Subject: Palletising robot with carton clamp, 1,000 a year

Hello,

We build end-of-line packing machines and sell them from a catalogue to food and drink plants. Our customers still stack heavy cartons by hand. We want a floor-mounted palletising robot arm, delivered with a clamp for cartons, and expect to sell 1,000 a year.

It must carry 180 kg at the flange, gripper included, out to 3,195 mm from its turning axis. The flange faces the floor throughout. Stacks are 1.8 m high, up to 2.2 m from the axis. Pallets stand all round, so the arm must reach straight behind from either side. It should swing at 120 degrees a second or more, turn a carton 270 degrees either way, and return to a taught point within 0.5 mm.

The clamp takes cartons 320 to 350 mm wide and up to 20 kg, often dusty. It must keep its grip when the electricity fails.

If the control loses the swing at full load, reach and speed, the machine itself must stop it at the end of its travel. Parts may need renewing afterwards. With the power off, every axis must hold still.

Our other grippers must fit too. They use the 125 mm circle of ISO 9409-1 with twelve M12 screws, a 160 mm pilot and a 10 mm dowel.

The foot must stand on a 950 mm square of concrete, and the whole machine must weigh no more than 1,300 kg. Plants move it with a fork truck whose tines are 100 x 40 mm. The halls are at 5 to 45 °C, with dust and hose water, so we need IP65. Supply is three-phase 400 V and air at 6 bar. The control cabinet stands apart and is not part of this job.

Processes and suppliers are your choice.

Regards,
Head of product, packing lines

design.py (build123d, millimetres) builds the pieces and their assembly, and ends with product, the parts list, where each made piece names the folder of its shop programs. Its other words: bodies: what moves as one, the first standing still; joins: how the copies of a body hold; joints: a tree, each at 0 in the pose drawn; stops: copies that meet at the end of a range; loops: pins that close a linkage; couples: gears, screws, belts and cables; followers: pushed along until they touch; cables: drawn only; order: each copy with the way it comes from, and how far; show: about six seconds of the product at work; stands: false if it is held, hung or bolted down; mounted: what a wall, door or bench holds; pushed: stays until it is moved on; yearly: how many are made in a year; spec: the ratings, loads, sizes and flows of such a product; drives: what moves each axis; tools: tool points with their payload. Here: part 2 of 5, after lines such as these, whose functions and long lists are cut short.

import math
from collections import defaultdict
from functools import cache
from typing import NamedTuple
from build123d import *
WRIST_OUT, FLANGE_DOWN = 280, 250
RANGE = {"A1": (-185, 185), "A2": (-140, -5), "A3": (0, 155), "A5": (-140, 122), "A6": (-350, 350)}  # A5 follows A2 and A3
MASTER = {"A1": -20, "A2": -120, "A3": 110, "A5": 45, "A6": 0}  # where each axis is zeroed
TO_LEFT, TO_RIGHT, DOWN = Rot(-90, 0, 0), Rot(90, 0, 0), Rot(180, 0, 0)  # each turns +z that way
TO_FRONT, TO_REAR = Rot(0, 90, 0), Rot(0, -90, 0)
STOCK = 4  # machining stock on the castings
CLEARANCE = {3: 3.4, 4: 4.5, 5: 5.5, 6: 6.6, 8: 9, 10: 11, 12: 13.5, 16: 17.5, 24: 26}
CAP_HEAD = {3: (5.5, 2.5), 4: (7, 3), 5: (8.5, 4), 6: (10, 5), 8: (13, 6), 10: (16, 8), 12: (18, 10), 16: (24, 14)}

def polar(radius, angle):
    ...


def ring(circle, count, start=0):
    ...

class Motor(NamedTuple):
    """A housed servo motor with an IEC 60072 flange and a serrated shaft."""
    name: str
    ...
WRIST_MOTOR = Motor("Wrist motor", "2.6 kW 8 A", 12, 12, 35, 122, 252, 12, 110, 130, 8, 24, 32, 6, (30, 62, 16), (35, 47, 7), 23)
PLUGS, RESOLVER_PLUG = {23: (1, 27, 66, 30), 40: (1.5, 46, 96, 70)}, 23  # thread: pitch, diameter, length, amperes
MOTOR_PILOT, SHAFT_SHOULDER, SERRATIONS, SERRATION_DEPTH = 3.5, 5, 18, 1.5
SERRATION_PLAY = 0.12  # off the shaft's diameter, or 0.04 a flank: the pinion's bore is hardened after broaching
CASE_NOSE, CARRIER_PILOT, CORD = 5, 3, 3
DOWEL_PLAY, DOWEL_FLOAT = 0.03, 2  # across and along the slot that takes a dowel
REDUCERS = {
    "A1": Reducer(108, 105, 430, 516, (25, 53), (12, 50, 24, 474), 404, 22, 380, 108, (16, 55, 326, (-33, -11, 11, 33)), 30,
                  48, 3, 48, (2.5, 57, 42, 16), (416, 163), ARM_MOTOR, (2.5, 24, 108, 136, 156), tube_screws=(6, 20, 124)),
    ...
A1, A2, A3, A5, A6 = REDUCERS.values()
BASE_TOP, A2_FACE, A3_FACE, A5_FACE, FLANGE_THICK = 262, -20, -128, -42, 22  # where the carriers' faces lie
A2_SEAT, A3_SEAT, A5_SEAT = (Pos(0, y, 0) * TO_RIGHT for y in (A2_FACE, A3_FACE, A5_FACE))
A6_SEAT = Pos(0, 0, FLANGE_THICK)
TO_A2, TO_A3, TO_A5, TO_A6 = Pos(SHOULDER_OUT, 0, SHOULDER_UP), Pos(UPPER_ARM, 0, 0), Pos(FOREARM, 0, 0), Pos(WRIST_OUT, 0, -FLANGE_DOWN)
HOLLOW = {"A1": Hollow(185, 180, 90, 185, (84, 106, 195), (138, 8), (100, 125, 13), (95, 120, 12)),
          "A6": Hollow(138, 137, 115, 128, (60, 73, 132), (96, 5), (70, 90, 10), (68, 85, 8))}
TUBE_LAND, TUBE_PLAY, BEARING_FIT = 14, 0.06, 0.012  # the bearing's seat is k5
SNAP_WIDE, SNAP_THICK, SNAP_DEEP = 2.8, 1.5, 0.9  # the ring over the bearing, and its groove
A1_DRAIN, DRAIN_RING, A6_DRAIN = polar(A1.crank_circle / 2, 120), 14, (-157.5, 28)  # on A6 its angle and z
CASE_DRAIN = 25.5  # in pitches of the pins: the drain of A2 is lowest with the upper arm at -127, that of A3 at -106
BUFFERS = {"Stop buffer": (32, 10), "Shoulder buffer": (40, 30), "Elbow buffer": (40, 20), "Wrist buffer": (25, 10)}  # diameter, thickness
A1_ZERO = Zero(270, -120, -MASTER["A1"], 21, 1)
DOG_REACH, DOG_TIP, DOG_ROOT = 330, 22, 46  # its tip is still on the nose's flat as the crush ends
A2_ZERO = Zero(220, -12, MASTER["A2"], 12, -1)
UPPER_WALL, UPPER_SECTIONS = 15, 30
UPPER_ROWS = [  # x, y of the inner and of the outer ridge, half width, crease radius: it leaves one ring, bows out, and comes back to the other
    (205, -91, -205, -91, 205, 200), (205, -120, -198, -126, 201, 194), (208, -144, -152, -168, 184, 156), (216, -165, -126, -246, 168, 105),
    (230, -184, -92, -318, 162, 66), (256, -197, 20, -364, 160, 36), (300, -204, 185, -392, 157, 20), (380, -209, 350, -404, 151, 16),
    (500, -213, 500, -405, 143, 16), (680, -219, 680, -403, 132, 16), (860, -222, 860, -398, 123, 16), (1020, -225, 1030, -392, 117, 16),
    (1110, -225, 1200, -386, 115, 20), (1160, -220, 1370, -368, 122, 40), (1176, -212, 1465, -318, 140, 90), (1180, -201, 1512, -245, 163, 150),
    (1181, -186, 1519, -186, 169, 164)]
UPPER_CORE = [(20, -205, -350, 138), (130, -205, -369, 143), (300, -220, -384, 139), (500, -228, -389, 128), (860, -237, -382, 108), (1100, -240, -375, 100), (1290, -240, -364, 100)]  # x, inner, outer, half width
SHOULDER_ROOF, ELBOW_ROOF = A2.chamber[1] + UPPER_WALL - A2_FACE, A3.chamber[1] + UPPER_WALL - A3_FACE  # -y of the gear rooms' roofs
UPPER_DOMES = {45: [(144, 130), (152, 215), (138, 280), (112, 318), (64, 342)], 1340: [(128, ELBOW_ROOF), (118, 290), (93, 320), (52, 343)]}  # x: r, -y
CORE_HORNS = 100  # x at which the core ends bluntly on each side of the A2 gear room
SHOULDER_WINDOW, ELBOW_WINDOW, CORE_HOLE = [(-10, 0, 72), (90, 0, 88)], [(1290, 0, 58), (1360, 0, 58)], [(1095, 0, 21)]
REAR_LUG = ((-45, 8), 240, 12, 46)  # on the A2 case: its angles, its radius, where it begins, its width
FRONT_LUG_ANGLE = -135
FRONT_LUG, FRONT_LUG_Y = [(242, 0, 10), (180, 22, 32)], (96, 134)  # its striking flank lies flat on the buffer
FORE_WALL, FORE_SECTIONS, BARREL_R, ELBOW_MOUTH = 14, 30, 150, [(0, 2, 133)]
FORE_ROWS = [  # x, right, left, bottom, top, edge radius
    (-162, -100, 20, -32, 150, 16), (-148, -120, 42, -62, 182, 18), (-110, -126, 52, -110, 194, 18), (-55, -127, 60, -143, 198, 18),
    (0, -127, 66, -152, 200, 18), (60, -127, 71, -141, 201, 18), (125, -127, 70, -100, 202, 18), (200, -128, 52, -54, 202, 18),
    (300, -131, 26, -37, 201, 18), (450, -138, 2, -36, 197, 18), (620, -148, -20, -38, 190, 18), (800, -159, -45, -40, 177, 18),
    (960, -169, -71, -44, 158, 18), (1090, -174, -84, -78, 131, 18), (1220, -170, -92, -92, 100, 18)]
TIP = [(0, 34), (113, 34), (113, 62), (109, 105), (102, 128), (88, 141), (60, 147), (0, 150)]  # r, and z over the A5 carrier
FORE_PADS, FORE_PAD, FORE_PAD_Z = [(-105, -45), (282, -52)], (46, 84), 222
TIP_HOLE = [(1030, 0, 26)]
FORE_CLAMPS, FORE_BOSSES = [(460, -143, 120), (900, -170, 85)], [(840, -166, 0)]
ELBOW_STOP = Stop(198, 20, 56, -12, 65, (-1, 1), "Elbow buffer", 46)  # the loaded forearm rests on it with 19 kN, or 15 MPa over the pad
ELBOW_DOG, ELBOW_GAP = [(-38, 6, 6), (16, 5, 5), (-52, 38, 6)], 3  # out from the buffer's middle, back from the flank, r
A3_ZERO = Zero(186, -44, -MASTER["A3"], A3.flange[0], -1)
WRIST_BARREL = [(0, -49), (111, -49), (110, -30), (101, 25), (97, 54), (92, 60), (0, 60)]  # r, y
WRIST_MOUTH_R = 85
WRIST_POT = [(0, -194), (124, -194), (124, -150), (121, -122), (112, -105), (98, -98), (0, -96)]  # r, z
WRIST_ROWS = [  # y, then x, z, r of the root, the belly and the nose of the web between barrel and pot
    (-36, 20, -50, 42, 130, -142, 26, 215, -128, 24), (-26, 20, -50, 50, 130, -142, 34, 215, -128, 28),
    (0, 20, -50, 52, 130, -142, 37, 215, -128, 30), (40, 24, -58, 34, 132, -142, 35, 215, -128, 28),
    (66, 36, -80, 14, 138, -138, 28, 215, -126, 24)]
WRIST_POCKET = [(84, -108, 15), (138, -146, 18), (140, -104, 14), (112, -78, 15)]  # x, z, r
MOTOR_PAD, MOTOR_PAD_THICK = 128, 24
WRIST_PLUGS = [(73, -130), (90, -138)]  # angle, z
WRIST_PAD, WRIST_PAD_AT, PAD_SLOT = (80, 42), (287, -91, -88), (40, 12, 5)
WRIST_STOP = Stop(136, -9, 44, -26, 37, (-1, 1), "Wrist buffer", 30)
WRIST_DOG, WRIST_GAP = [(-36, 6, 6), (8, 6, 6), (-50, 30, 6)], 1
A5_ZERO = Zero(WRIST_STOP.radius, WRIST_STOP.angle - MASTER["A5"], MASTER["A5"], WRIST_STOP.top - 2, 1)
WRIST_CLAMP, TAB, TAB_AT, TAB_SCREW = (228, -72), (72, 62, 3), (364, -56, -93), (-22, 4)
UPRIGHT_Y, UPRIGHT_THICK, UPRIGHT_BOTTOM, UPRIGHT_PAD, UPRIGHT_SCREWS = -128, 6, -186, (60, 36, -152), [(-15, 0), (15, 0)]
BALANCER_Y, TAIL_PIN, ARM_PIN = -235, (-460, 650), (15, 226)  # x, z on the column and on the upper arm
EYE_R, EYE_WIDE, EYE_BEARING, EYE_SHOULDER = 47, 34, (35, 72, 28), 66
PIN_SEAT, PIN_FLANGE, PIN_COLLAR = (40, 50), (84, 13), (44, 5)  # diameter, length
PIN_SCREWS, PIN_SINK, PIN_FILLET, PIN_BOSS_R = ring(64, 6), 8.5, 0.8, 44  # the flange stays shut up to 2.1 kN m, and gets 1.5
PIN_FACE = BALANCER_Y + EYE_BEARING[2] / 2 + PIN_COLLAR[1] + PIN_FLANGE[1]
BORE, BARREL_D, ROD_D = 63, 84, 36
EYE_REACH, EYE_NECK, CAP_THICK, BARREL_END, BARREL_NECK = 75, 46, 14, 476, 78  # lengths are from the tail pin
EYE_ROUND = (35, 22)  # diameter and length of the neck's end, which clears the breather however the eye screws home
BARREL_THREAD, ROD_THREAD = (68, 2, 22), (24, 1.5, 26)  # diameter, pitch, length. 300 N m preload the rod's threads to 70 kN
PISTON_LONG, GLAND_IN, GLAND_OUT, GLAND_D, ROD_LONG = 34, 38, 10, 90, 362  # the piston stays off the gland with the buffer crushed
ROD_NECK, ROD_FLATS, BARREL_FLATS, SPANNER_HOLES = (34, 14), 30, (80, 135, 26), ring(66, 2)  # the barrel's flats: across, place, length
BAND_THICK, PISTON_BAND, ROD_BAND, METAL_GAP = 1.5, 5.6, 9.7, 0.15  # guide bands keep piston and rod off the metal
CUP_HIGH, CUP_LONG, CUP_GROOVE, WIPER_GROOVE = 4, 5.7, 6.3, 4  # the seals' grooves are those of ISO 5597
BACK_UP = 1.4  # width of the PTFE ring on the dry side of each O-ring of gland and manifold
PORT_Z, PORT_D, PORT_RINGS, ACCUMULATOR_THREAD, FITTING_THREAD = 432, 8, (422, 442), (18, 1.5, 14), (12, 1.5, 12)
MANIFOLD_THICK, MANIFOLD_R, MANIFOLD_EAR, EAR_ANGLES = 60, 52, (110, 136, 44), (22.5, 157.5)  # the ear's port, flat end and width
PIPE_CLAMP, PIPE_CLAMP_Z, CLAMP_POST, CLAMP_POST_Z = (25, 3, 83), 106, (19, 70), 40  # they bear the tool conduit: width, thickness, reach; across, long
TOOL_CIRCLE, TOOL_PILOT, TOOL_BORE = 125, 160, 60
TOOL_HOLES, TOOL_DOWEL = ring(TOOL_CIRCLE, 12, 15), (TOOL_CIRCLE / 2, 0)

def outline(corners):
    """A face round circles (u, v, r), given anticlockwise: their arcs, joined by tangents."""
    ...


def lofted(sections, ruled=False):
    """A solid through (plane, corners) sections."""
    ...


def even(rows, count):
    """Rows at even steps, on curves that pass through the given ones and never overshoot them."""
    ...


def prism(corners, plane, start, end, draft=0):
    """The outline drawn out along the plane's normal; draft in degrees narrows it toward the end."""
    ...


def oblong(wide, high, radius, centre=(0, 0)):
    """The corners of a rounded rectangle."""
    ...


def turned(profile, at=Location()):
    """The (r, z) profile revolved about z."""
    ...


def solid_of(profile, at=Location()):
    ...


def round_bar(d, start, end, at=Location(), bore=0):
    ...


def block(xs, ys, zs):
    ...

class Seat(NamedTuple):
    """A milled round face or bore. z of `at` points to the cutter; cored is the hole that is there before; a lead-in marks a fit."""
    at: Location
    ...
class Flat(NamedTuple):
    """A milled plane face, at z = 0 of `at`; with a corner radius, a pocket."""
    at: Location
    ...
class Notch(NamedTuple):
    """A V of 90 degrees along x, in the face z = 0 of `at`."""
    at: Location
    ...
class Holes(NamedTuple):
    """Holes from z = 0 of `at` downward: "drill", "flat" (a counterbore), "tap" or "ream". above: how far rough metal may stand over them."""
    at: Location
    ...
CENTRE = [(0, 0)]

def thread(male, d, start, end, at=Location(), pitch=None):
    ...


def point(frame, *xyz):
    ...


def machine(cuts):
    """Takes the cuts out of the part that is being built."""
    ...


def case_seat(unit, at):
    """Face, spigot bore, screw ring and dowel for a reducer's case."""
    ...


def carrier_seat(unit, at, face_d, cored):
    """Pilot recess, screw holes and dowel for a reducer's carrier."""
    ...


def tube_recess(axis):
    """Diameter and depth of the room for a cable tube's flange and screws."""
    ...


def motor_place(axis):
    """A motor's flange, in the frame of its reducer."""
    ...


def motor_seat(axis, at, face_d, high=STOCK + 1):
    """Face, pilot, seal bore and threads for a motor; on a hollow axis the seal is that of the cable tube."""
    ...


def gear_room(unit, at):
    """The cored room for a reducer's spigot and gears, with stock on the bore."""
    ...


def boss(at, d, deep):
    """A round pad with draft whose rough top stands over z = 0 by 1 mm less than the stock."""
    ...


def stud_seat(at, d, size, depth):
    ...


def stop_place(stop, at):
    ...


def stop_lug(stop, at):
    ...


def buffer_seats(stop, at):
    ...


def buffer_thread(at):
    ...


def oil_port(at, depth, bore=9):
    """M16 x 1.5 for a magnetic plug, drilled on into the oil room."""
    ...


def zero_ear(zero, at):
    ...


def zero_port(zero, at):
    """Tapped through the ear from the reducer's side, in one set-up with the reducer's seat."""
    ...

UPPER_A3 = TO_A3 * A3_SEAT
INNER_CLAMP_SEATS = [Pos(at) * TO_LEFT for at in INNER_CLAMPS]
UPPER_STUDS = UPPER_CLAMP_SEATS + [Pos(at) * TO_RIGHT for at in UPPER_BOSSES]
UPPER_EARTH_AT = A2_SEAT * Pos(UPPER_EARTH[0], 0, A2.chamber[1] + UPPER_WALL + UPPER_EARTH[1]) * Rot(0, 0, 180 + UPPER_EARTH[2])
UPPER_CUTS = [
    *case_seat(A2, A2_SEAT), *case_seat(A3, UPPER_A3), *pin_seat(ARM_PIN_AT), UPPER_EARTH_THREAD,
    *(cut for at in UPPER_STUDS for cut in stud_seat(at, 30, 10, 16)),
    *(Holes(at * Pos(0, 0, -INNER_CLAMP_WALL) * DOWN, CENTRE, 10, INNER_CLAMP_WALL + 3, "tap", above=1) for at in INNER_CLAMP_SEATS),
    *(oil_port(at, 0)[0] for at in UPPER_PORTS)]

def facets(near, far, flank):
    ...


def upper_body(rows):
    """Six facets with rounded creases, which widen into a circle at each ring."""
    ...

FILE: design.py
@cache
def upper_arm_skin():
    with BuildPart() as part:
        add(upper_body(even(UPPER_ROWS, UPPER_SECTIONS)))
        add(prism([(ARM_PIN[0], ARM_PIN[1], PIN_BOSS_R), (ARM_PIN[0], 120, 62)], Plane.XZ, 142, STOCK - PIN_FACE))
        add(prism(FRONT_LUG, Plane(TO_RIGHT * Rot(0, 0, FRONT_LUG_ANGLE)), *FRONT_LUG_Y))
        add([boss(at, 28, 32) for at in UPPER_STUDS])
    return part.solid()


@cache
def upper_arm_rooms():
    """Two gear rooms, walled off from the hollow that takes the harness."""
    with BuildPart() as hollow:
        for x, inner, outer, half in UPPER_CORE:
            with BuildSketch(Plane((x, 0, 0), (0, -1, 0), (-1, 0, 0))):
                Polygon(*facets(-inner, -outer, half), align=None)
        loft(ruled=True)
        add([solid_of(profile, Pos(x, 0, 0) * TO_RIGHT) for x, profile in UPPER_DOMES.items()])
        add(block((0, CORE_HORNS), (-SHOULDER_ROOF, 0), (-A2.case_d / 2, A2.case_d / 2)), mode=Mode.SUBTRACT)
        add([prism(window, Plane.XZ, 280, 440) for window in (SHOULDER_WINDOW, ELBOW_WINDOW)])
        add(prism(CORE_HOLE, Plane.XZ, 200, 290))
        add([solid_of([(19, -20), (14, 0)], at) for at in (*INNER_CLAMP_SEATS, UPPER_EARTH_AT)], mode=Mode.SUBTRACT)
        for unit, at in ((A2, A2_SEAT), (A3, UPPER_A3)):
            r, top = unit.chamber[0] / 2 + UPPER_WALL, unit.chamber[1] + UPPER_WALL
            add(turned([(0, 0), (unit.flange_d / 2, 0), (unit.flange_d / 2, unit.length + 10), (r + 6, unit.length + 16), (r - 4, top), (0, top)], at), mode=Mode.SUBTRACT)
    return [hollow.solid(), gear_room(A2, A2_SEAT), gear_room(A3, UPPER_A3)]


def make_upper_arm():
    with BuildPart() as part:
        add(upper_arm_skin())
        add(upper_arm_rooms(), mode=Mode.SUBTRACT)
        machine(UPPER_CUTS)
    return part.part


# ================================================================ forearm
FORE_A5 = TO_A5 * A5_SEAT
FORE_CLAMP_SEATS = [Pos(at) * TO_RIGHT for at in FORE_CLAMPS]
FORE_STUDS = FORE_CLAMP_SEATS + [Pos(at) * TO_RIGHT for at in FORE_BOSSES]
FORE_BUFFERS = buffer_seats(ELBOW_STOP, A3_SEAT)
FORE_PORTS = [FORE_A5 * Pos(0, y, 146) for y in (-55, 55)]
FORE_ZEROS = [(A3_ZERO, A3_SEAT), (A5_ZERO, FORE_A5)]
FORE_CUTS = [
    *carrier_seat(A3, A3_SEAT, 2 * BARREL_R + 4, 0), *motor_seat("A3", A3_SEAT, 232), *case_seat(A5, FORE_A5),
    *map(buffer_thread, FORE_BUFFERS),
    *(cut for at in FORE_STUDS for cut in stud_seat(at, 30, 10, 27)),
    *(cut for at in FORE_PORTS for cut in oil_port(at, 30)),
    *(Flat(Pos(x, y, FORE_PAD_Z), (FORE_PAD[0] + 10, FORE_PAD[1] + 10), STOCK + 1) for x, y in FORE_PADS),
    *(Holes(Pos(x, y, FORE_PAD_Z), [(0, -25), (0, 25)], 10, 18, "tap") for x, y in FORE_PADS),
    *(zero_port(*zero) for zero in FORE_ZEROS)]


def fore_body(rows, wall=0):
    """Widest at the parting, z = 0; the left flank has a crease, and leans in above it."""
    sections = []
    for x, right, left, bottom, top, r in rows:
        r = max(r - wall, 8)
        y0, y1, z0, z1 = right + wall + r, left - wall - r, bottom + wall + r, top - wall - r
        corners = [(y0 - z0 / 25, z0), (y1 + z0 / 12, z0), (y1, 0), (y1 - z1 / 60, z1 / 2), (y1 - z1 / 11, z1), (y0 + z1 / 25, z1), (y0, 0)]
        sections.append((Plane.YZ.offset(x), [(y, z, r) for y, z in corners]))
    return lofted(sections)


@cache
def forearm_skin():
    with BuildPart() as part:
        add(fore_body(even(FORE_ROWS, FORE_SECTIONS)))
        for lean in (-0.02, 0.02):  # draft on the rear face
            split(bisect_by=Plane((FORE_ROWS[0][0] + 0.5, 0, 0), z_dir=(1, 0, lean)))
        add(turned([(0, -40), (BARREL_R - 6, -40), (BARREL_R - 8, CARRIER_PILOT + STOCK), (0, CARRIER_PILOT + STOCK)], A3_SEAT))
        add(turned(TIP, FORE_A5))
        add([prism(oblong(FORE_PAD[0] + 4, FORE_PAD[1] + 4, 9, at), Plane.XY, 180, FORE_PAD_Z + STOCK, 3) for at in FORE_PADS])
        add([boss(at, 28, 20) for at in FORE_STUDS])
        add([stop_lug(ELBOW_STOP, A3_SEAT), *(zero_ear(*zero) for zero in FORE_ZEROS)])
    return part.solid()


@cache
def forearm_rooms():
    """The motor's barrel, open into the hollow beam, and the A5 gear room."""
    seat = A3_FACE + A3.wall + STOCK
    with BuildPart() as hollow:
        add(fore_body([row for row in even(FORE_ROWS, FORE_SECTIONS) if -140 < row[0] < 1200], FORE_WALL))
        add(prism(ELBOW_MOUTH, Plane.XZ, -100, 100))
        add(round_bar(2 * TIP[1][0], 0, 2 * TIP[-1][1], FORE_A5), mode=Mode.SUBTRACT)
        add(round_bar(2 * BARREL_R + 30, A3_FACE - 10, seat, TO_LEFT), mode=Mode.SUBTRACT)
        add(boss(stop_place(ELBOW_STOP, A3_SEAT), 2 * ELBOW_STOP.wide, A3.wall), mode=Mode.SUBTRACT)
        add(prism(TIP_HOLE, Plane.XZ, 130, 200))
    with BuildPart() as tip:
        add(gear_room(A5, FORE_A5))
        add(turned([(0, 80), (80, 80), (78, 120), (58, 131), (0, 134)], FORE_A5))
    return [hollow.solid(), tip.solid()]


def make_forearm():
    with BuildPart() as part:
        add(forearm_skin())
        add(forearm_rooms(), mode=Mode.SUBTRACT)
        machine(FORE_CUTS)
    return part.part


# ================================================================ wrist housing
WRIST_A6 = TO_A6 * A6_SEAT
WRIST_PORTS = [Pos(WRIST_OUT, 0, z) * Rot(0, 0, angle) * Pos(130, 0, 0) * TO_FRONT for angle, z in WRIST_PLUGS]
WRIST_CLAMP_AT = Pos(*WRIST_CLAMP, -92) * Rot(0, 0, 100)
TAB_SEAT, UPRIGHT_SEAT = Pos(TAB_AT) * Pos(*TAB_SCREW), Pos(WRIST_OUT, UPRIGHT_Y, UPRIGHT_PAD[2]) * TO_RIGHT
WRIST_CUTS = [
    *carrier_seat(A5, A5_SEAT, A5.flange_d + 6, 0), *motor_seat("A5", A5_SEAT, 2 * WRIST_MOUTH_R - 4),
    *case_seat(A6, WRIST_A6), *motor_seat("A6", WRIST_A6, 176, 44), Seat(WRIST_A6 * Pos(0, 0, HOLLOW["A6"].roof), 95, 15, 0),
    *stud_seat(WRIST_CLAMP_AT, 30, 10, 16), *stud_seat(TAB_SEAT, 22, 5, 10), Flat(Pos(WRIST_PAD_AT) * Pos(0, 11, -PAD_SLOT[2]), PAD_SLOT[:2], PAD_SLOT[2] + 1, 4),
    Flat(UPRIGHT_SEAT, (UPRIGHT_PAD[0] + 10, UPRIGHT_PAD[1] + 10), STOCK), Holes(UPRIGHT_SEAT, UPRIGHT_SCREWS, 6, 16, "tap"),
    *(cut for at in WRIST_PORTS for cut in oil_port(at, 44)),
    *map(buffer_thread, buffer_seats(WRIST_STOP, A5_SEAT)), Seat(A5_SEAT * A5_ZERO.notch, 60, STOCK, 0), Notch(A5_SEAT * A5_ZERO.notch, WRIST_STOP.wide + 4)]


@cache
def wrist_housing_skin():
    pad = Plane(WRIST_A6 * motor_place("A6"))
    with BuildPart() as part:
        add(turned(WRIST_BARREL, TO_LEFT))
        add(lofted([(Plane.XZ.offset(-y), [tuple(row[k:k + 3]) for k in (0, 3, 6)]) for y, *row in even(WRIST_ROWS, 10)]))
        add(turned(WRIST_POT, Pos(WRIST_OUT, 0, 0)))
        add(lofted([(pad.offset(z), oblong(side, side, r)) for z, side, r in ((-76, 84, 38), (-MOTOR_PAD_THICK, MOTOR_PAD, 12), (STOCK, MOTOR_PAD, 12))], ruled=True))
        add([boss(WRIST_CLAMP_AT, 28, 20), boss(TAB_SEAT, 20, 14), prism(oblong(*UPRIGHT_PAD[:2], 8), Plane(UPRIGHT_SEAT), -14, STOCK - 1, 5)])
        add([turned([(0, -16), (19, -16), (13, 0), (0, 0)], at) for at in WRIST_PORTS])
        add(prism(oblong(*WRIST_PAD, 8), Plane(WRIST_PAD_AT), 0, -44, -2))
        add([stop_lug(WRIST_STOP, A5_SEAT), prism(oblong(44, WRIST_STOP.long, 4, (-20, 0)), Plane(stop_place(WRIST_STOP, A5_SEAT)), WRIST_STOP.foot, 2)])
    return part.solid()


@cache
def wrist_housing_rooms():
    seat = A5_FACE + A5.wall + STOCK
    return [turned([(0, seat), (WRIST_MOUTH_R - 1, seat), (WRIST_MOUTH_R + 1, 80), (0, 80)], TO_LEFT), gear_room(A6, WRIST_A6),
            prism(WRIST_POCKET, Plane.XZ, 45, -44, 2)]


def make_wrist_housing():
    with BuildPart() as part:
        add(wrist_housing_skin())
        add(wrist_housing_rooms(), mode=Mode.SUBTRACT)
        machine(WRIST_CUTS)
    return part.part


# ================================================================ gears and serrations
BACKLASH = 0.06  # of the module
RUNNING, PRESS = 0.04, 0.05  # clearance and interference on a diameter


def gear(module, teeth, start, end, turn=0):
    """Involute teeth of 20 degrees; one tooth points along x before the turn."""
    pitch = module * teeth / 2
    base, root, tip = pitch * math.cos(math.radians(20)), pitch - 1.25 * module, pitch + module
    roll = lambda r: math.degrees(math.tan(math.acos(base / r)) - math.acos(base / r))
    half = lambda r: 90 / teeth - math.degrees(BACKLASH * module / 2 / pitch) + roll(pitch) - roll(max(r, base))
    flank, edges = (max(base, root), pitch, tip), []
    for k in range(teeth):
        mid = turn + 360 * k / teeth
        for side in (-1, 1):
            edges.append(Edge.make_three_point_arc(*(polar(r, mid + side * half(r)) for r in flank)))
            if root < base:
                edges.append(Edge.make_line(*(polar(r, mid + side * half(base)) for r in (root, base))))
        edges.append(Edge.make_line(polar(tip, mid - half(tip)), polar(tip, mid + half(tip))))
        edges.append(Edge.make_line(polar(root, mid + half(root)), polar(root, mid + 360 / teeth - half(root))))
    return Solid.extrude(Pos(0, 0, start) * Face(Wire.combine(edges)[0]), (0, 0, end - start))


def serration(d):
    """The outline of a serrated shaft or bore of that outside diameter."""
    step, root = 360 / SERRATIONS, d / 2 - SERRATION_DEPTH
    return [polar(r, step * (k + share)) for k in range(SERRATIONS) for r, share in ((root, -0.35), (d / 2, -0.15), (d / 2, 0.15), (root, 0.35))]


def serrated(d, start, end):
    return Solid.extrude(Face(Wire.make_polygon([(x, y, start) for x, y in serration(d)])), (0, 0, end - start))


def cord_room(d, z, dry=0):
    """Root diameter, from and to, for an O-ring on a shaft of diameter d: a fifth of the cord is squeezed. dry: the side on which a back-up ring lies."""
    return d - 1.6 * CORD, *(z + side * (CORD * 2 / 3 + BACK_UP * (side == dry)) for side in (-1, 1))


def cord_groove(d, z, dry=0):
    root, *ends = cord_room(d, z, dry)
    return round_bar(d + 1, *ends, bore=root)


def face_groove(bore, cord):
    return round_bar(bore + 2.6 * cord, 0, 0.8 * cord, bore=bore)


# ================================================================ reducers (bought units)
def crank_points(unit):
    return ring(unit.crank_circle, unit.cranks)


def disc_thick(unit):
    return (unit.discs[1] - unit.discs[0] - 1.2) / 2


def carrier_ring(unit):
    """The bore of the O-ring in the carrier's face: inside its screws, but on A6 round them, to keep water from under the flange."""
    return unit.face_d - 20 if unit is A6 else unit.carrier_screws[2] - 2 * unit.carrier_screws[0] - 4


A6_DRAIN_AT = Rot(0, 0, A6_DRAIN[0]) * Pos(A6.flange_d / 2 - 1, 0, A6_DRAIN[1]) * TO_FRONT
CASE_DRAINS = {unit: Rot(0, 0, CASE_DRAIN * 360 / unit.pins) * Pos(unit.flange_d / 2 - 1, 0, sum(unit.flange) / 2) * TO_FRONT for unit in (A2, A3)}

CASE_CUTS = {
    A1: [zero_port(A1_ZERO, Location())], A5: [],
    **{unit: [Notch(zero.notch, 26), *oil_port(CASE_DRAINS[unit], (unit.flange_d - unit.pin_circle) / 2, 6)] for unit, zero in ((A2, A2_ZERO), (A3, A3_ZERO))},
    A6: [Holes(A6_DRAIN_AT, CENTRE, 10, 10, "tap", 1, 2), Holes(A6_DRAIN_AT, CENTRE, 5, (A6.flange_d - A6.pin_circle) / 2),
         Notch(Rot(0, 0, -MASTER["A6"]) * Pos(A6.case_d / 2, 0, CASE_NOSE) * TO_FRONT, 20)]}


def stop_dogs(axis, stop, corners, gap, top):
    """At each end of the range, a dog's flat flank stands square to a buffer and off it by the gap."""
    faces = {side: stop_place(stop, Rot(0, 0, -end)) * Pos(0, side * (stop.long / 2 + BUFFERS[stop.buffer][1] + gap)) for side, end in zip((1, -1), RANGE[axis])}
    return [prism([(x, side * y, r) for x, y, r in corners[::side]], Plane(face), REDUCERS[axis].flange[0], top) for side, face in faces.items()]


def dowel_slot(unit, spot, start):
    """The pilot centres the unit, and the dowel only clocks it: its slot points at the axis."""
    ends = [(*tuple(Vector(spot) + Vector(spot).normalized() * side * DOWEL_FLOAT / 2)[:2], (unit.dowel + DOWEL_PLAY) / 2) for side in (-1, 1)]
    return prism(ends, Plane.XY, start, start + unit.dowel + 1)


def make_reducer_case(unit):
    (f0, f1), (d0, d1), case, flange, race = unit.flange, unit.discs, unit.case_d / 2 - 0.02, unit.flange_d / 2, unit.race_d / 2
    with BuildPart() as part:
        add(turned([(race, CASE_NOSE), (case, CASE_NOSE), (case, f0), (flange - 2, f0), (flange, f0 + 2), (flange, f1 - 2), (flange - 2, f1), (case, f1),
                    (case, unit.length - 1), (case - 1, unit.length), (race, unit.length), (race, d1), (unit.pin_circle / 2 + 1, d1),
                    (unit.pin_circle / 2 + 1, d0), (race, d0)]))
        with BuildSketch(Plane.XY.offset(d0)):
            with PolarLocations(unit.pin_circle / 2, unit.pins):
                Circle(unit.pin_d / 2)
        extrude(amount=d1 - d0)
        if unit is A1:
            add([prism([(DOG_REACH, 0, DOG_TIP), (flange, 0, DOG_ROOT)], Plane.XY, f0, f1 - 3), zero_ear(A1_ZERO, Location())])
        if unit is A2:
            with BuildSketch(Plane.XY.offset(REAR_LUG[2])):
                with BuildLine():
                    (start, end), high = REAR_LUG[:2]
                    Polyline(polar(flange + 2, start), polar(flange - 4, start))
                    RadiusArc(polar(flange - 4, start), polar(flange - 4, end), 4 - flange)
                    Polyline(polar(flange - 4, end), polar(high, end))
                    ThreePointArc(polar(high, end), polar(high - 12, (start + end) / 2), polar(flange + 2, start))
                make_face()
            extrude(amount=REAR_LUG[3])
            add(prism([(2, 0, 9), (-14, 0, 13)], Plane(A2_ZERO.notch), 0, -30))
        if unit is A3:
            add(stop_dogs("A3", ELBOW_STOP, ELBOW_DOG, ELBOW_GAP, f1 - 1))
        if unit is A5:
            add(stop_dogs("A5", WRIST_STOP, WRIST_DOG, WRIST_GAP, f1 - 3))
        machine([Holes(Pos(0, 0, f1), unit.case_holes, CLEARANCE[unit.case_screws[0]], f1 - f0, "flat"), *CASE_CUTS[unit]])
        add([dowel_slot(unit, unit.case_dowel, f1 - unit.dowel - 1), cord_groove(unit.case_d, unit.length - 10)], mode=Mode.SUBTRACT)
    return part.part


def make_reducer_carrier(unit):
    (d0, d1), face, seat, hole = unit.discs, unit.face_d / 2 - 0.02, unit.race_d / 2 - unit.section - RUNNING / 2, unit.bore / 2
    with BuildPart() as part:
        add(turned([(hole, 0), (face - 0.5, 0), (face, 0.5), (face, d0 - unit.section - 1), (seat + 3, d0 - unit.section - 1), (seat + 3, d0 - unit.section - 0.02),
                    (seat, d0 - unit.section - 0.02), (seat, d0), (hole, d0)]))
        add(turned([(hole, d1), (seat, d1), (seat, d1 + unit.section + 0.02), (seat + 3, d1 + unit.section + 0.02), (seat + 3, unit.length), (hole, unit.length)]))
        with BuildSketch(Plane.XY.offset(d0)):
            with Locations([p for k, p in enumerate(ring(unit.crank_circle, 6)) if k % (6 // unit.cranks)]):
                Circle(unit.cam_d / 2 - unit.throw - 0.5)
        extrude(amount=d1 - d0)
        machine([Holes(Pos(0, 0, unit.length), crank_points(unit), unit.cam_d - 6, unit.length - d0 + unit.section, "flat"), *carrier_threads(unit)])
        add([dowel_slot(unit, unit.carrier_dowel, 0), face_groove(carrier_ring(unit), CORD)], mode=Mode.SUBTRACT)
        if unit is A1:
            add([round_bar(9, 0, d0, Pos(*A1_DRAIN)), Pos(*A1_DRAIN) * face_groove(DRAIN_RING, CORD)], mode=Mode.SUBTRACT)
    return part.part


def carrier_threads(unit):
    tube = [Holes(DOWN, unit.tube_holes, unit.tube_screws[0], unit.tube_screws[1] - hollow.foot[1] + 2, "tap") for axis, hollow in HOLLOW.items() if REDUCERS[axis] is unit]
    return [Holes(DOWN, unit.carrier_holes, unit.carrier_screws[0], unit.carrier_screws[1] - unit.wall - unit.plate[1] + 2, "tap"), *tube]


def make_screw_plate(unit):
    """Lies under one quarter of the carrier's screws."""
    (size, _, circle, angles), (wide, thick) = unit.carrier_screws, unit.plate
    with BuildPart() as part:
        with BuildSketch():
            SlotArc(Edge.make_three_point_arc(*(polar(circle / 2, a) for a in (angles[0], 0, angles[-1]))), wide)
            with Locations([polar(circle / 2, a) for a in angles]):
                Circle(CLEARANCE[size] / 2, mode=Mode.SUBTRACT)
        extrude(amount=thick)
    return part.part


def make_a3_screw_plate():
    return make_screw_plate(A3)


def make_a5_screw_plate():
    return make_screw_plate(A5)


def make_crankshaft(unit):
    """With its spur gear, two opposed eccentrics, and the roller cages on eccentrics and journals."""
    (d0, d1), (module, _, teeth, wide), thick = unit.discs, unit.gears, disc_thick(unit)
    with BuildPart() as part:
        add(round_bar(unit.cam_d - 6 - RUNNING, d0 - unit.section + 0.1, unit.gear_z))
        add(round_bar(unit.cam_d - 2 * RUNNING, d0 + 0.1, d0 + 0.1 + thick, Pos(unit.throw, 0)))
        add(round_bar(unit.cam_d - 2 * RUNNING, d1 - 0.1 - thick, d1 - 0.1, Pos(-unit.throw, 0)))
        add(gear(module, teeth, unit.gear_z, unit.gear_z + wide, 180 + 180 / teeth))
    return part.part


def make_cycloid_disc(unit):
    """One lobe fewer than the case has pins; six holes for the eccentrics and the carrier's posts."""
    radius, n, count, rim = unit.pin_circle / 2, unit.pins, 8 * (unit.pins - 1), []
    for k in range(count):
        t = 360 * k / count
        normal = (Vector(polar(radius, t)) - Vector(polar(unit.throw * n, n * t))).normalized()
        rim.append(Vector(polar(radius, t)) - Vector(polar(unit.throw, n * t)) - normal * (unit.pin_d / 2 + 0.15))
    with BuildPart() as part:
        lobes = Wire([Edge.make_three_point_arc(rim[k - 2], rim[k - 1], rim[k]) for k in range(0, count, 2)])
        with BuildSketch():
            add(Face(lobes))
            Circle(unit.bore / 2 + unit.throw, mode=Mode.SUBTRACT)
            with PolarLocations(unit.crank_circle / 2, 6):
                Circle(unit.cam_d / 2, mode=Mode.SUBTRACT)
        extrude(amount=disc_thick(unit))
    return part.part


def make_centre_gear(axis):
    unit, (_, outside, wide) = REDUCERS[axis], HOLLOW[axis].bearing
    module, _, teeth, start, end = unit.offset
    with BuildPart() as part:
        add(gear(unit.gears[0], unit.gears[1], unit.gear_z, start))
        add(gear(module, teeth, start, end, HOLLOW[axis].bearing_angle + 180 / teeth))
        add([round_bar(unit.bore, unit.gear_z, end), round_bar(outside + RUNNING, end - wide - 2.02, end - 1.98), round_bar(outside - 4, end - wide - 2.5, end)], mode=Mode.SUBTRACT)
    return part.part


def make_bearing(bore, outside, wide):
    """Two rings and the track of the balls between them."""
    high = (outside - bore) / 2
    with BuildPart() as part:
        with BuildSketch(Plane.XZ):
            with Locations((bore / 2 + high / 8, wide / 2), (outside / 2 - high / 8, wide / 2)):
                Rectangle(high / 4, wide)
            with Locations((bore / 2 + high / 2, wide / 2)):
                Circle(0.32 * high)
        revolve(axis=Axis.Z)
    return part.part


def make_lip_seal(bore, outside, wide):
    r, out = bore / 2 - 0.5, outside / 2  # the lip presses on the shaft
    with BuildPart() as part:
        add(turned([(r + 1, 0), (out, 0), (out, wide), (out - 1.5, wide), (out - 1.5, 1.5), (r + 2.5, 1.5), (r + 2, wide - 0.5), (r, wide - 0.5), (r, wide - 2)]))
    return part.part


# ================================================================ servo motors (bought units)
def motor_bays(motor):
    """Where the front bearing, the stator, the rear bearing, the brake and the resolver begin."""
    rear = motor.length - 80 - motor.bearing[2]
    return 4, 8 + motor.bearing[2], rear, motor.length - 76, motor.length - 34


def stator_d(motor):
    return motor.circle - CAP_HEAD[motor.screw][0] - 14


def socket_block(motor):
    """The block on the motor's side; z is the way the plugs come off."""
    if motor is WRIST_MOTOR:
        return Pos(motor.frame / 2 + 19, 0, motor.length - 60) * Rot(200, 0, 0)
    return Pos(motor.frame / 2 + 25, -26, motor.length - 66) * TO_LEFT


def socket_places(motor):
    """The power socket and the resolver socket."""
    return [socket_block(motor) * Pos(0, y, 20) for y in ((-17, 17) if motor is WRIST_MOTOR else (-20, 24))]


def socket_threads(motor):
    return [thread(True, size, 0, 10, at, PLUGS[size][0]) for size, at in zip((motor.plug, RESOLVER_PLUG), socket_places(motor))]


def make_motor_housing(motor):
    side, long, (front, stator, rear, brake, resolver) = motor.frame, motor.length, motor_bays(motor)
    flute = CAP_HEAD[motor.screw][0] + 5
    with BuildPart() as part:
        with BuildSketch():
            Rectangle(side, side)
            Circle(motor.circle / 2 + 1.4 * motor.screw, mode=Mode.INTERSECT)
        extrude(amount=motor.flange)
        with BuildSketch(Plane.XY.offset(motor.flange)):
            Rectangle(side - 2, side - 2)
            Rectangle(side * 1.13, side * 1.13, 45, mode=Mode.INTERSECT)
            with PolarLocations(motor.circle / 2 + flute, 4, 45):
                SlotOverall(3 * flute, flute, mode=Mode.SUBTRACT)
        extrude(amount=long - 30 - motor.flange)
        with BuildSketch(Plane.XY.offset(rear)):
            Rectangle(side, side)
            Rectangle(side - 5, side - 5, mode=Mode.SUBTRACT)
        extrude(amount=1.5, mode=Mode.SUBTRACT)
        cap = 0.44 * side
        add(turned([(0, long - 30), (cap, long - 30), (cap - 2, long - 9), (cap - 8, long - 3), (20, long - 3), (18, long), (0, long)]))
        add(turned([(0, -MOTOR_PILOT), (motor.pilot / 2 - 0.5, -MOTOR_PILOT), (motor.pilot / 2 - 0.02, 0.5 - MOTOR_PILOT), (motor.pilot / 2 - 0.02, 0), (0, 0)]))
        add(socket_block(motor) * prism(oblong(motor.plug + 44, 40, 3), Plane.YZ, -motor.plug / 2 - 12, motor.plug / 2 + 3))
        add([round_bar(size, -2, 10, at) for size, at in zip((motor.plug, RESOLVER_PLUG), socket_places(motor))])
        shaft, seat, bay = motor.bearing[0] / 2 + 4, motor.bearing[1] / 2, stator_d(motor) / 2
        add(turned([(0, -MOTOR_PILOT), (shaft - 3.8, -MOTOR_PILOT), (shaft - 3.8, front - 1), (seat - 4, front - 1), (seat - 4, front), (seat, front), (seat, stator - 2), (bay, stator - 2),
                    (bay, rear - 2), (seat, rear - 2), (seat, brake - 4), (seat - 4, brake - 4), (seat - 4, brake), (bay - 6, brake), (bay - 6, resolver - 2), (26, resolver - 2), (26, long - 10), (0, long - 10)]), mode=Mode.SUBTRACT)
        machine([Holes(Pos(0, 0, motor.flange), motor.holes, CLEARANCE[motor.screw], motor.flange, "flat")])
        add(face_groove(motor.pilot + 3, 2), mode=Mode.SUBTRACT)
    return part.part


def make_motor_stator(motor):
    """The laminated pack, with the winding's heads at both ends."""
    (_, start, rear, _, _), out = motor_bays(motor), stator_d(motor) / 2
    bore, end = 0.6 * out, rear - 4
    with BuildPart() as part:
        add(turned([(bore + 3, start), (out - 4, start), (out - 4, start + 18), (out, start + 18), (out, end - 18), (out - 4, end - 18), (out - 4, end),
                    (bore + 3, end), (bore + 3, end - 18), (bore, end - 18), (bore, start + 18), (bore + 3, start + 18)]))
    return part.part


def tie_thread(motor):
    return Holes(Pos(0, 0, -motor.reach) * DOWN, CENTRE, motor.tie, 24, "tap")


def make_motor_rotor(motor):
    (front, start, rear, _, resolver), journal, magnets = motor_bays(motor), (motor.bearing[0] - RUNNING) / 2, 0.3 * stator_d(motor) - 0.8
    collar = front + motor.bearing[2] + 0.02
    with BuildPart() as part:
        add(turned([(0, -SHAFT_SHOULDER), (journal, -SHAFT_SHOULDER), (journal, collar), (journal + 3, collar), (journal + 3, start + 18), (magnets, start + 18), (magnets, rear - 22),
                    (journal + 3, rear - 22), (journal + 3, rear - 0.02), (journal, rear - 0.02), (journal, resolver - 4), (8, resolver - 4), (8, resolver + 20), (0, resolver + 20)]))
        add(serrated(motor.shaft - SERRATION_PLAY, -motor.reach, -SHAFT_SHOULDER))
        machine([tie_thread(motor)])
    return part.part


def make_motor_brake(motor):
    """Coil body, armature and lined disc."""
    out, bore = stator_d(motor) / 2 - 6, motor.bearing[0] / 2 + 0.3
    with BuildPart() as part:
        add(turned([(bore, 0), (out, 0), (out, 22), (out - 3, 22), (out - 3, 28), (out - 9, 28), (out - 9, 33), (out - 3, 33), (out - 3, 37), (bore, 37)]))
    return part.part


def make_resolver():
    with BuildPart() as part:
        add(turned([(8.3, 0), (26, 0), (26, 14), (21, 14), (21, 20), (8.3, 20)]))
    return part.part


def make_plug(size):
    """A keyed plug; its coupling nut and cable gland are drawn in one with it"""
    r, long = PLUGS[size][1] / 2, PLUGS[size][2]
    with BuildPart() as part:
        add(turned([(size / 2, 0), (r, 0), (r, 17), (r - 2, 18), (r - 2, 22), (r - 0.5, 23), (r - 0.5, long - 18), (0.8 * r, long - 16), (0.8 * r, long - 4), (0.6 * r, long),
                    (0, long), (0, 10.5), (size / 2, 10.5)]))
    return part.part


# ================================================================ input pinions, in the frame of their motor turned over
class Pinion(NamedTuple):
    module: float
    teeth: int
    start: float
    end: float
    profile: list  # the blank's outside, (r, z) from the motor's end
    socket: float  # where the serrated bore ends
    motor: Motor


def pinion(axis):
    unit, motor = REDUCERS[axis], REDUCERS[axis].motor
    sleeve, socket = motor.seal[0] / 2, motor.reach + 1
    if unit.offset:
        module, teeth, _, low, high = unit.offset
        start, end = HOLLOW[axis].motor_z - high - 1, HOLLOW[axis].motor_z - low + 2
        neck = [(sleeve, start)]
    else:
        module, teeth, _, wide = unit.gears
        start, end = unit.wall + unit.gear_z - 1, unit.wall + unit.gear_z + wide + 1
        stem = math.floor(module * (teeth - 2.5) - 0.3) / 2
        neck = [(sleeve, socket + 7), (sleeve - 1, socket + 10), (stem, socket + 20), (stem, start)]
    tip = module * (teeth + 2) / 2
    return Pinion(module, teeth, start, end, [(sleeve - 0.5, SHAFT_SHOULDER), (sleeve, SHAFT_SHOULDER + 0.5), *neck, (tip, start), (tip, end - 0.5), (tip - 0.5, end)], socket, motor)


def make_pinion(axis):
    p = pinion(axis)
    root, hole = p.motor.shaft / 2 - SERRATION_DEPTH, CLEARANCE[p.motor.tie] / 2
    with BuildPart() as part:
        add(turned([(root + 0.5, SHAFT_SHOULDER), *p.profile, (hole, p.end), (hole, p.socket + 3), (root, p.socket + 3), (root, SHAFT_SHOULDER + 0.5)]))
        add(round_bar(p.module * (p.teeth + 4), p.start, p.end) - gear(p.module, p.teeth, p.start, p.end), mode=Mode.SUBTRACT)
        add(serrated(p.motor.shaft, SHAFT_SHOULDER, p.socket), mode=Mode.SUBTRACT)
    return part.part


def make_a1_pinion():
    return make_pinion("A1")


def make_a2_pinion():
    return make_pinion("A2")


def make_a3_pinion():
    return make_pinion("A3")


def make_a5_pinion():
    return make_pinion("A5")


def make_a6_pinion():
    return make_pinion("A6")


# ================================================================ cable tubes and tool flange
def centre_bearing_z(axis):
    return REDUCERS[axis].offset[4] - HOLLOW[axis].bearing[2] - 2


def tube_profile(axis):
    """Outside and bore, from the flange up. The land centres the tube, its O-ring seals the carrier's bore, and the centre gear's bearing sits between a shoulder and a snap ring.
    The lip seal's hardened track at the top is thinner, and passes through the bearing untouched."""
    hollow, shoulder = HOLLOW[axis], centre_bearing_z(axis)
    bore, shank, long, rim, foot = hollow.tube[0] / 2, hollow.tube[1] / 2, hollow.tube[2], hollow.foot[0] / 2, -hollow.foot[1]
    land, seat, track = (REDUCERS[axis].bore - TUBE_PLAY) / 2, (hollow.bearing[0] + BEARING_FIT) / 2, hollow.seal[0] / 2
    step = shoulder + hollow.bearing[2] + 2 * SNAP_THICK
    return ([(rim - 0.5, foot), (rim, foot + 0.5), (rim, 0), (land, 0), (land, TUBE_LAND - 2), (shank, TUBE_LAND), (shank, shoulder),
             (seat, shoulder), (seat, step), (track, step + 4), (track, long - 3), (track - 1, long)],
            [(bore + 1, foot), (bore, foot + 1), (bore, long - 1), (bore + 1, long)])


def tube_holes(axis):
    unit, thick = REDUCERS[axis], HOLLOW[axis].foot[1]
    return Holes(Pos(0, 0, -thick) * DOWN, unit.tube_holes, CLEARANCE[unit.tube_screws[0]], thick + 0.5)


def sleeve(profiles):
    outside, inside = profiles
    return turned([*outside, *inside[::-1]])


def bead_groove(axis):
    """Diameter, from and to."""
    bore, _, long = HOLLOW[axis].tube
    return bore + 1.2, long - 13.5, long - 9.8


def snap_groove(axis):
    """Root diameter, from and to."""
    bore, _, wide = HOLLOW[axis].bearing
    start = centre_bearing_z(axis) + wide
    return bore - 2 * SNAP_DEEP, start, start + SNAP_THICK + 0.1


def make_snap_ring(axis):
    root = snap_groove(axis)[0]
    with BuildPart() as part:
        with BuildSketch():
            Circle(root / 2 + SNAP_WIDE)
            Circle(root / 2, mode=Mode.SUBTRACT)
            Rectangle(root, 5, align=(Align.MIN, Align.CENTER), mode=Mode.SUBTRACT)
        extrude(amount=SNAP_THICK)
    return part.part


def make_cable_tube(axis):
    land, (root, *ends) = REDUCERS[axis].bore, snap_groove(axis)
    with BuildPart() as part:
        add(sleeve(tube_profile(axis)))
        add([cord_groove(land, TUBE_LAND / 2), round_bar(land, *ends, bore=root), round_bar(*bead_groove(axis))], mode=Mode.SUBTRACT)
        machine([tube_holes(axis)])
    return part.part


def make_a1_cable_tube():
    return make_cable_tube("A1")


def make_a6_cable_tube():
    return make_cable_tube("A6")


COLLAR_HEADS = {"A1": ([(50, 0), (50, 6), (48, 8)], [(39, 2), (41, 5), (45, 8)]),  # a bell mouth
                "A6": ([(37, 0), (37, 5), (22, 32)], [(26, 6), (19, 26), (19, 32)])}
COLLAR_SKIRT, COLLAR_WALL, COLLAR_SLITS, SLIT_WIDE = 14, 1.5, 12, 8  # the skirt is slit into fingers that spring


def collar_profile(axis):
    """Snaps into the top of the tube, where the lines would rub on steel. The bead has a ramp each way, and goes in and out by hand."""
    r, (head, mouth) = HOLLOW[axis].tube[0] / 2, COLLAR_HEADS[axis]
    return ([(r - 0.5, -COLLAR_SKIRT), (r + 0.4, -11), (r + 0.4, -10.6), (r - 0.05, -9.8), (r - 0.05, 0), *head],
            [(r - COLLAR_WALL, -COLLAR_SKIRT), (r - COLLAR_WALL, 0), *mouth])


def make_collar(axis):
    with BuildPart() as part:
        add(sleeve(collar_profile(axis)))
        with BuildSketch():
            with PolarLocations(HOLLOW[axis].tube[0] / 2, COLLAR_SLITS):
                Rectangle(SLIT_WIDE, SLIT_WIDE)
        extrude(amount=-COLLAR_SKIRT, mode=Mode.SUBTRACT)
    return part.part


def make_harness_collar():
    return make_collar("A1")


def make_hose_collar():
    return make_collar("A6")


FLANGE_RIM, FLANGE_TOP = A6.face_d / 2 + 6, FLANGE_THICK + CARRIER_PILOT
RECESS_R, RECESS_Z = tube_recess("A6")[0] / 2, FLANGE_THICK - tube_recess("A6")[1]
FLANGE_PROFILE = ([(TOOL_PILOT / 2 - 1, 0), (TOOL_PILOT / 2 - 0.02, 1), (TOOL_PILOT / 2 - 0.02, 10), (FLANGE_RIM - 1, 10), (FLANGE_RIM, 11), (FLANGE_RIM, FLANGE_TOP - 1), (FLANGE_RIM - 1, FLANGE_TOP)],
                  [(TOOL_BORE / 2 + 1, 0), (TOOL_BORE / 2, 1), (TOOL_BORE / 2, RECESS_Z), (RECESS_R, RECESS_Z),
                   (RECESS_R, FLANGE_THICK), (A6.face_d / 2, FLANGE_THICK), (A6.face_d / 2, FLANGE_TOP - 0.5), (A6.face_d / 2 + 0.5, FLANGE_TOP)])
FLANGE_CUTS = [Holes(DOWN, A6.carrier_holes, CLEARANCE[A6.carrier_screws[0]], FLANGE_THICK + 1), Holes(DOWN, A6.carrier_holes, 17, FLANGE_THICK - A6.wall, "flat"),
               Holes(DOWN, TOOL_HOLES, 12, FLANGE_THICK, "tap"), Holes(DOWN, [TOOL_DOWEL], 10, 11, "ream"), Holes(A6_SEAT, [A6.carrier_dowel], A6.dowel, A6.dowel + 1, "ream"),
               Notch(Pos(FLANGE_RIM - 3, 0, FLANGE_TOP), 10)]  # A6 is zeroed by this mark and the one on the reducer's case


def make_tool_flange():
    with BuildPart() as part:
        add(sleeve(FLANGE_PROFILE))
        machine(FLANGE_CUTS)
    return part.part


# ================================================================ balancer: z runs along the cylinder
def stud_profile(d, pitch, long, start, way=1):
    """A male thread from its shoulder outward, with a relief and a chamfer."""
    core = d / 2 - 0.75 * pitch
    return [(r, start + way * z) for r, z in ((core, 0), (core, 2 * pitch), (d / 2, 2 * pitch), (d / 2, long - pitch), (d / 2 - pitch, long))]


def spanner_flats(across, z, long):
    return [Flat(Rot(0, 0, turn) * Pos(across / 2, 0, z) * TO_FRONT, (long, 50), 3) for turn in (0, 180)]


GLAND_Z = BARREL_END + 0.3  # the gland seats on the manifold and clamps it
BARREL_START, MANIFOLD_Z = EYE_REACH + CAP_THICK, GLAND_Z - MANIFOLD_THICK
NIPPLE_AT = Pos(0, 0, -EYE_R) * DOWN
EYE_MOUTH, EYE_DEEP = Pos(0, -EYE_WIDE / 2, 0) * TO_RIGHT, (EYE_WIDE + EYE_BEARING[2]) / 2  # the shoulder lies behind the bearing, so the eye cannot come off
EYE_CUTS = [Seat(EYE_MOUTH, EYE_BEARING[1] - 2 * BEARING_FIT, 0, -EYE_DEEP, 0, 0.5), Seat(EYE_MOUTH, EYE_SHOULDER, -EYE_DEEP, -EYE_WIDE - 0.5),
            Holes(Pos(0, 0, EYE_REACH), CENTRE, ROD_THREAD[0], ROD_THREAD[2] + 2.5, "tap", ROD_THREAD[1]), Holes(NIPPLE_AT, CENTRE, 6, 9, "tap")]


def eye_blank():
    with BuildPart() as part:
        with BuildSketch(Plane.XZ) as sketch:
            Circle(EYE_R)
            Rectangle(EYE_NECK, EYE_REACH, align=(Align.CENTER, Align.MIN))
            fillet([v for v in sketch.vertices() if 1 < v.Y < EYE_R], 12)
        extrude(amount=EYE_WIDE / 2, both=True)
    return part.part


def make_balancer_eye():
    with BuildPart() as part:
        add(eye_blank())
        add(round_bar(2 * EYE_NECK, EYE_REACH - EYE_ROUND[1], EYE_REACH, bore=EYE_ROUND[0]), mode=Mode.SUBTRACT)
        machine(EYE_CUTS)
    return part.part


CAP_PROFILE = [*stud_profile(*ROD_THREAD, EYE_REACH, -1)[::-1], (BARREL_D / 2 - 4, EYE_REACH), (BARREL_D / 2, EYE_REACH + 4), (BARREL_D / 2, BARREL_START), *stud_profile(*BARREL_THREAD, BARREL_START)]
CAP_BACK, VENT_R, VENT_THREAD = Pos(0, 0, EYE_REACH) * DOWN, 26, (10, 1, 7)  # the idle side breathes through a filter
CAP_CUTS = [Holes(CAP_BACK, [(0, VENT_R)], VENT_THREAD[0], VENT_THREAD[2] + 2, "tap", VENT_THREAD[1]), Holes(CAP_BACK, [(0, VENT_R)], 8, CAP_THICK + BARREL_THREAD[2] + 1),
            Holes(CAP_BACK, SPANNER_HOLES, 8, 7)]


def make_balancer_cap():
    with BuildPart() as part:
        add(solid_of(CAP_PROFILE))
        machine(CAP_CUTS)
    return part.part


NUT_DEEP, NUT_R = BARREL_THREAD[2] + 4, BARREL_THREAD[0] / 2
BARREL_PROFILE = ([(BARREL_D / 2 - 0.5, BARREL_START), (BARREL_D / 2, BARREL_START + 0.5), (BARREL_D / 2, MANIFOLD_Z), ((BARREL_NECK - RUNNING) / 2, MANIFOLD_Z),
                   ((BARREL_NECK - RUNNING) / 2, BARREL_END - 2), (BARREL_NECK / 2 - 1, BARREL_END)],
                  [(NUT_R, BARREL_START), (NUT_R, BARREL_START + NUT_DEEP), (BORE / 2, BARREL_START + NUT_DEEP), (BORE / 2, BARREL_END - NUT_DEEP - 2),
                   (BORE / 2 + 1, BARREL_END - NUT_DEEP), (NUT_R, BARREL_END - NUT_DEEP), (NUT_R, BARREL_END)])
PORT_GROOVE = (BARREL_NECK - 5, PORT_Z - 5, PORT_Z + 5)  # leads the oil round to the galleries, however the manifold is turned
PORT_SEALS = [(BARREL_NECK, z, dry) for z, dry in zip(PORT_RINGS, (-1, 1))]
BARREL_PORTS = [Holes(Rot(0, 0, a - EAR_ANGLES[0]) * Pos(BARREL_NECK / 2, 0, PORT_Z) * TO_FRONT, CENTRE, PORT_D, 12) for a in EAR_ANGLES]


def make_balancer_barrel():
    with BuildPart() as part:
        add(sleeve(BARREL_PROFILE))
        add([cord_groove(*seal) for seal in PORT_SEALS], mode=Mode.SUBTRACT)
        add(round_bar(BARREL_D, *PORT_GROOVE[1:], bore=PORT_GROOVE[0]), mode=Mode.SUBTRACT)
        machine([*BARREL_PORTS, *spanner_flats(*BARREL_FLATS)])
    return part.part


GLAND_SEAL, ROD_BAND_Z, ROD_SEAL_Z, WIPER_Z, GLAND_BORE_R = (BORE, 5 - GLAND_IN, 1), -33, -10, GLAND_OUT - 6, ROD_D / 2 + METAL_GAP
GLAND_PROFILE = ([(BORE / 2 - 0.5, -GLAND_IN), (BORE / 2 - 0.03, 0.5 - GLAND_IN), (BORE / 2 - 0.03, -BARREL_THREAD[2]), *stud_profile(*BARREL_THREAD, 0, -1)[::-1],
                  (GLAND_D / 2, 0), (GLAND_D / 2, GLAND_OUT - 1), (GLAND_D / 2 - 1, GLAND_OUT)],
                 [(ROD_D / 2 + 1, -GLAND_IN), (GLAND_BORE_R, 2 - GLAND_IN), (GLAND_BORE_R, GLAND_OUT)])
GLAND_GROOVES = [(ROD_D + 2 * BAND_THICK, ROD_BAND_Z, ROD_BAND_Z + ROD_BAND), (ROD_D + 2 * CUP_HIGH, ROD_SEAL_Z - CUP_GROOVE, ROD_SEAL_Z),  # diameter, from, to
                 (ROD_D + 2 * CUP_HIGH, WIPER_Z, WIPER_Z + WIPER_GROOVE), (ROD_D + 2 * CUP_HIGH - 2, WIPER_Z + WIPER_GROOVE - 1, GLAND_OUT + 1)]
GLAND_KEY = Holes(Pos(0, 0, GLAND_OUT), SPANNER_HOLES, 8, 5)


def make_balancer_gland():
    with BuildPart() as part:
        add(sleeve(GLAND_PROFILE))
        add([cord_groove(*GLAND_SEAL), *(round_bar(*groove) for groove in GLAND_GROOVES)], mode=Mode.SUBTRACT)
        machine([GLAND_KEY])
    return part.part


ROD_R, ROD_NECK_Z = ROD_D / 2 - 0.03, ROD_LONG - ROD_NECK[1]  # the flats lie on a neck, which the seals pass and which stays outside the wiper
ROD_PROFILE = [*stud_profile(*ROD_THREAD, 0, -1)[::-1], (ROD_R - 1, 0), (ROD_R, 3),
               (ROD_R, ROD_NECK_Z - 3), (ROD_NECK[0] / 2, ROD_NECK_Z), (ROD_NECK[0] / 2, ROD_LONG), *stud_profile(*ROD_THREAD, ROD_LONG)]
ROD_CUTS = spanner_flats(ROD_FLATS, ROD_LONG, 2 * ROD_NECK[1])


def make_balancer_rod():
    with BuildPart() as part:
        add(solid_of(ROD_PROFILE))
        machine(ROD_CUTS)
    return part.part


PISTON_R, PISTON_BANDS, PISTON_SEAL_Z, BAND_ROOT = BORE / 2 - METAL_GAP, (-30.5, -9), -20, BORE - RUNNING - 2 * BAND_THICK
PISTON_PROFILE = [(BORE / 2 - 1, -PISTON_LONG), (PISTON_R, 2 - PISTON_LONG), (PISTON_R, -2), (BORE / 2 - 1, 0)]
PISTON_GROOVES = [(BORE - 2 * CUP_HIGH, PISTON_SEAL_Z, PISTON_SEAL_Z + CUP_GROOVE), *((BAND_ROOT, z, z + PISTON_BAND) for z in PISTON_BANDS)]
PISTON_MOUTH = [(ROD_THREAD[0] / 2 + r, z) for r, z in ((1, 0), (0.5, -0.5), (0.5, -3))]  # closes on the O-ring in the relief of the rod's thread
PISTON_CUTS = [Holes(Location(), CENTRE, ROD_THREAD[0], PISTON_LONG, "tap", ROD_THREAD[1]), Holes(Location(), ring(46, 2), 8, 7)]


def make_balancer_piston():
    with BuildPart() as part:
        add(solid_of(PISTON_PROFILE))
        add([solid_of(PISTON_MOUTH), *(round_bar(BORE, start, end, bore=root) for root, start, end in PISTON_GROOVES)], mode=Mode.SUBTRACT)
        machine(PISTON_CUTS)
    return part.part


def make_cup_seal(bore):
    """Its heel lies at z = 0; both lips press."""
    a, b = bore / 2, bore / 2 + CUP_HIGH
    with BuildPart() as part:
        add(turned([(a, 0), (b, 0), (b + 0.35, CUP_LONG), (b - 1, CUP_LONG), ((a + b) / 2, CUP_LONG / 2), (a + 1, CUP_LONG), (a - 0.35, CUP_LONG)]))
    return part.part


def make_wiper():
    a, b = ROD_D / 2, ROD_D / 2 + CUP_HIGH
    with BuildPart() as part:
        add(turned([(a + 0.3, 0), (b, 0), (b, WIPER_GROOVE), (b - 1.5, WIPER_GROOVE), (a + 1, 7), (a - 0.35, 7), (a + 0.3, WIPER_GROOVE)]))
    return part.part


def make_guide_band(bore, groove):
    """Tape, cut to length with a gap."""
    with BuildPart() as part:
        with BuildSketch(Plane.XY.offset(0.05)):
            Circle(bore / 2 + BAND_THICK)
            Circle(bore / 2, mode=Mode.SUBTRACT)
            Rectangle(bore, 2, align=(Align.MIN, Align.CENTER), mode=Mode.SUBTRACT)
        extrude(amount=groove - 0.1)
    return part.part


def make_back_up_ring(d):
    """A scarf cut at 30 degrees lets it open over the land."""
    with BuildPart() as part:
        add(round_bar(d, 0, BACK_UP, bore=cord_room(d, 0)[0]))
        with Locations(Pos(d / 2, 0, BACK_UP / 2) * Rot(30, 0, 0)):
            Box(10, 10, 0.3, mode=Mode.SUBTRACT)
    return part.part


GALLERY_Z, (EAR_PORT, EAR_END, EAR_WIDE) = PORT_Z - MANIFOLD_Z, MANIFOLD_EAR
MANIFOLD_OUTLINE = [(0, 0, MANIFOLD_R), *((*point(Rot(0, 0, a), EAR_END - 8, side * (EAR_WIDE / 2 - 8), 0)[:2], 8) for a in EAR_ANGLES for side in (-1, 1))]
ACCUMULATOR_SEATS = [Rot(0, 0, a) * Pos(EAR_PORT, 0, 0) * DOWN for a in EAR_ANGLES]
GALLERY_ENDS = [Rot(0, 0, a) * Pos(EAR_END, 0, GALLERY_Z) * TO_FRONT for a in EAR_ANGLES]
CHANNEL_HALF, CHANNEL_RAMP = 6.5, 30  # the galleries open into a V round the bore, so their edges stand 1.4 off it as the O-ring passes
CHANNEL_R = BARREL_NECK / 2 + CHANNEL_HALF * math.tan(math.radians(CHANNEL_RAMP))
CLAMP_POST_AT = Pos(0, max(y + r for _, y, r in MANIFOLD_OUTLINE), CLAMP_POST_Z) * TO_LEFT
MANIFOLD_PORTS = [(ACCUMULATOR_THREAD, ACCUMULATOR_SEATS), (FITTING_THREAD, GALLERY_ENDS)]
MANIFOLD_CUTS = [Seat(DOWN, BARREL_NECK, 0, -MANIFOLD_THICK - 0.5, 0, 1), Holes(CLAMP_POST_AT, CENTRE, 10, 18, "tap"),
                 *(Holes(at, CENTRE, d, long + 1, "tap", pitch) for (d, pitch, long), seats in MANIFOLD_PORTS for at in seats),
                 *(Holes(at, CENTRE, PORT_D, EAR_END - BARREL_NECK / 2 + 2) for at in GALLERY_ENDS)]


def make_balancer_manifold():
    with BuildPart() as part:
        extrude(outline(MANIFOLD_OUTLINE), MANIFOLD_THICK, (0, 0, 1))
        add(solid_of([(BARREL_NECK / 2, -CHANNEL_HALF), (CHANNEL_R, 0), (BARREL_NECK / 2, CHANNEL_HALF)], Pos(0, 0, GALLERY_Z)), mode=Mode.SUBTRACT)
        machine(MANIFOLD_CUTS)
    return part.part


PIN_SHOULDER, JOURNAL_R = PIN_FLANGE[1] + PIN_COLLAR[1], EYE_BEARING[0] / 2
PIN_END = PIN_SHOULDER + EYE_BEARING[2] - 0.5  # short of the bearing's face: the retainer clamps the inner ring

PIN_PROFILE = [(PIN_SEAT[0] / 2 - 1, -PIN_SEAT[1]), ((PIN_SEAT[0] + PRESS) / 2, 3 - PIN_SEAT[1]), ((PIN_SEAT[0] + PRESS) / 2, -2), (PIN_SEAT[0] / 2 - 0.5, -2), (PIN_SEAT[0] / 2 - 0.5, 0),
               (PIN_FLANGE[0] / 2, 0), (PIN_FLANGE[0] / 2, PIN_FLANGE[1]), (PIN_COLLAR[0] / 2, PIN_FLANGE[1]), (PIN_COLLAR[0] / 2, PIN_SHOULDER),
               (JOURNAL_R, PIN_SHOULDER), (JOURNAL_R, PIN_END - 1), (JOURNAL_R - 1, PIN_END)]
PIN_THREAD = Holes(Pos(0, 0, PIN_END), CENTRE, 12, 23, "tap")
PIN_CUTS = [Holes(Pos(0, 0, PIN_FLANGE[1]), PIN_SCREWS, CLEARANCE[8], PIN_FLANGE[1] + 1), Holes(Pos(0, 0, PIN_FLANGE[1]), PIN_SCREWS, 14, PIN_SINK, "flat")]
RETAINER = (PIN_COLLAR[0], 5)
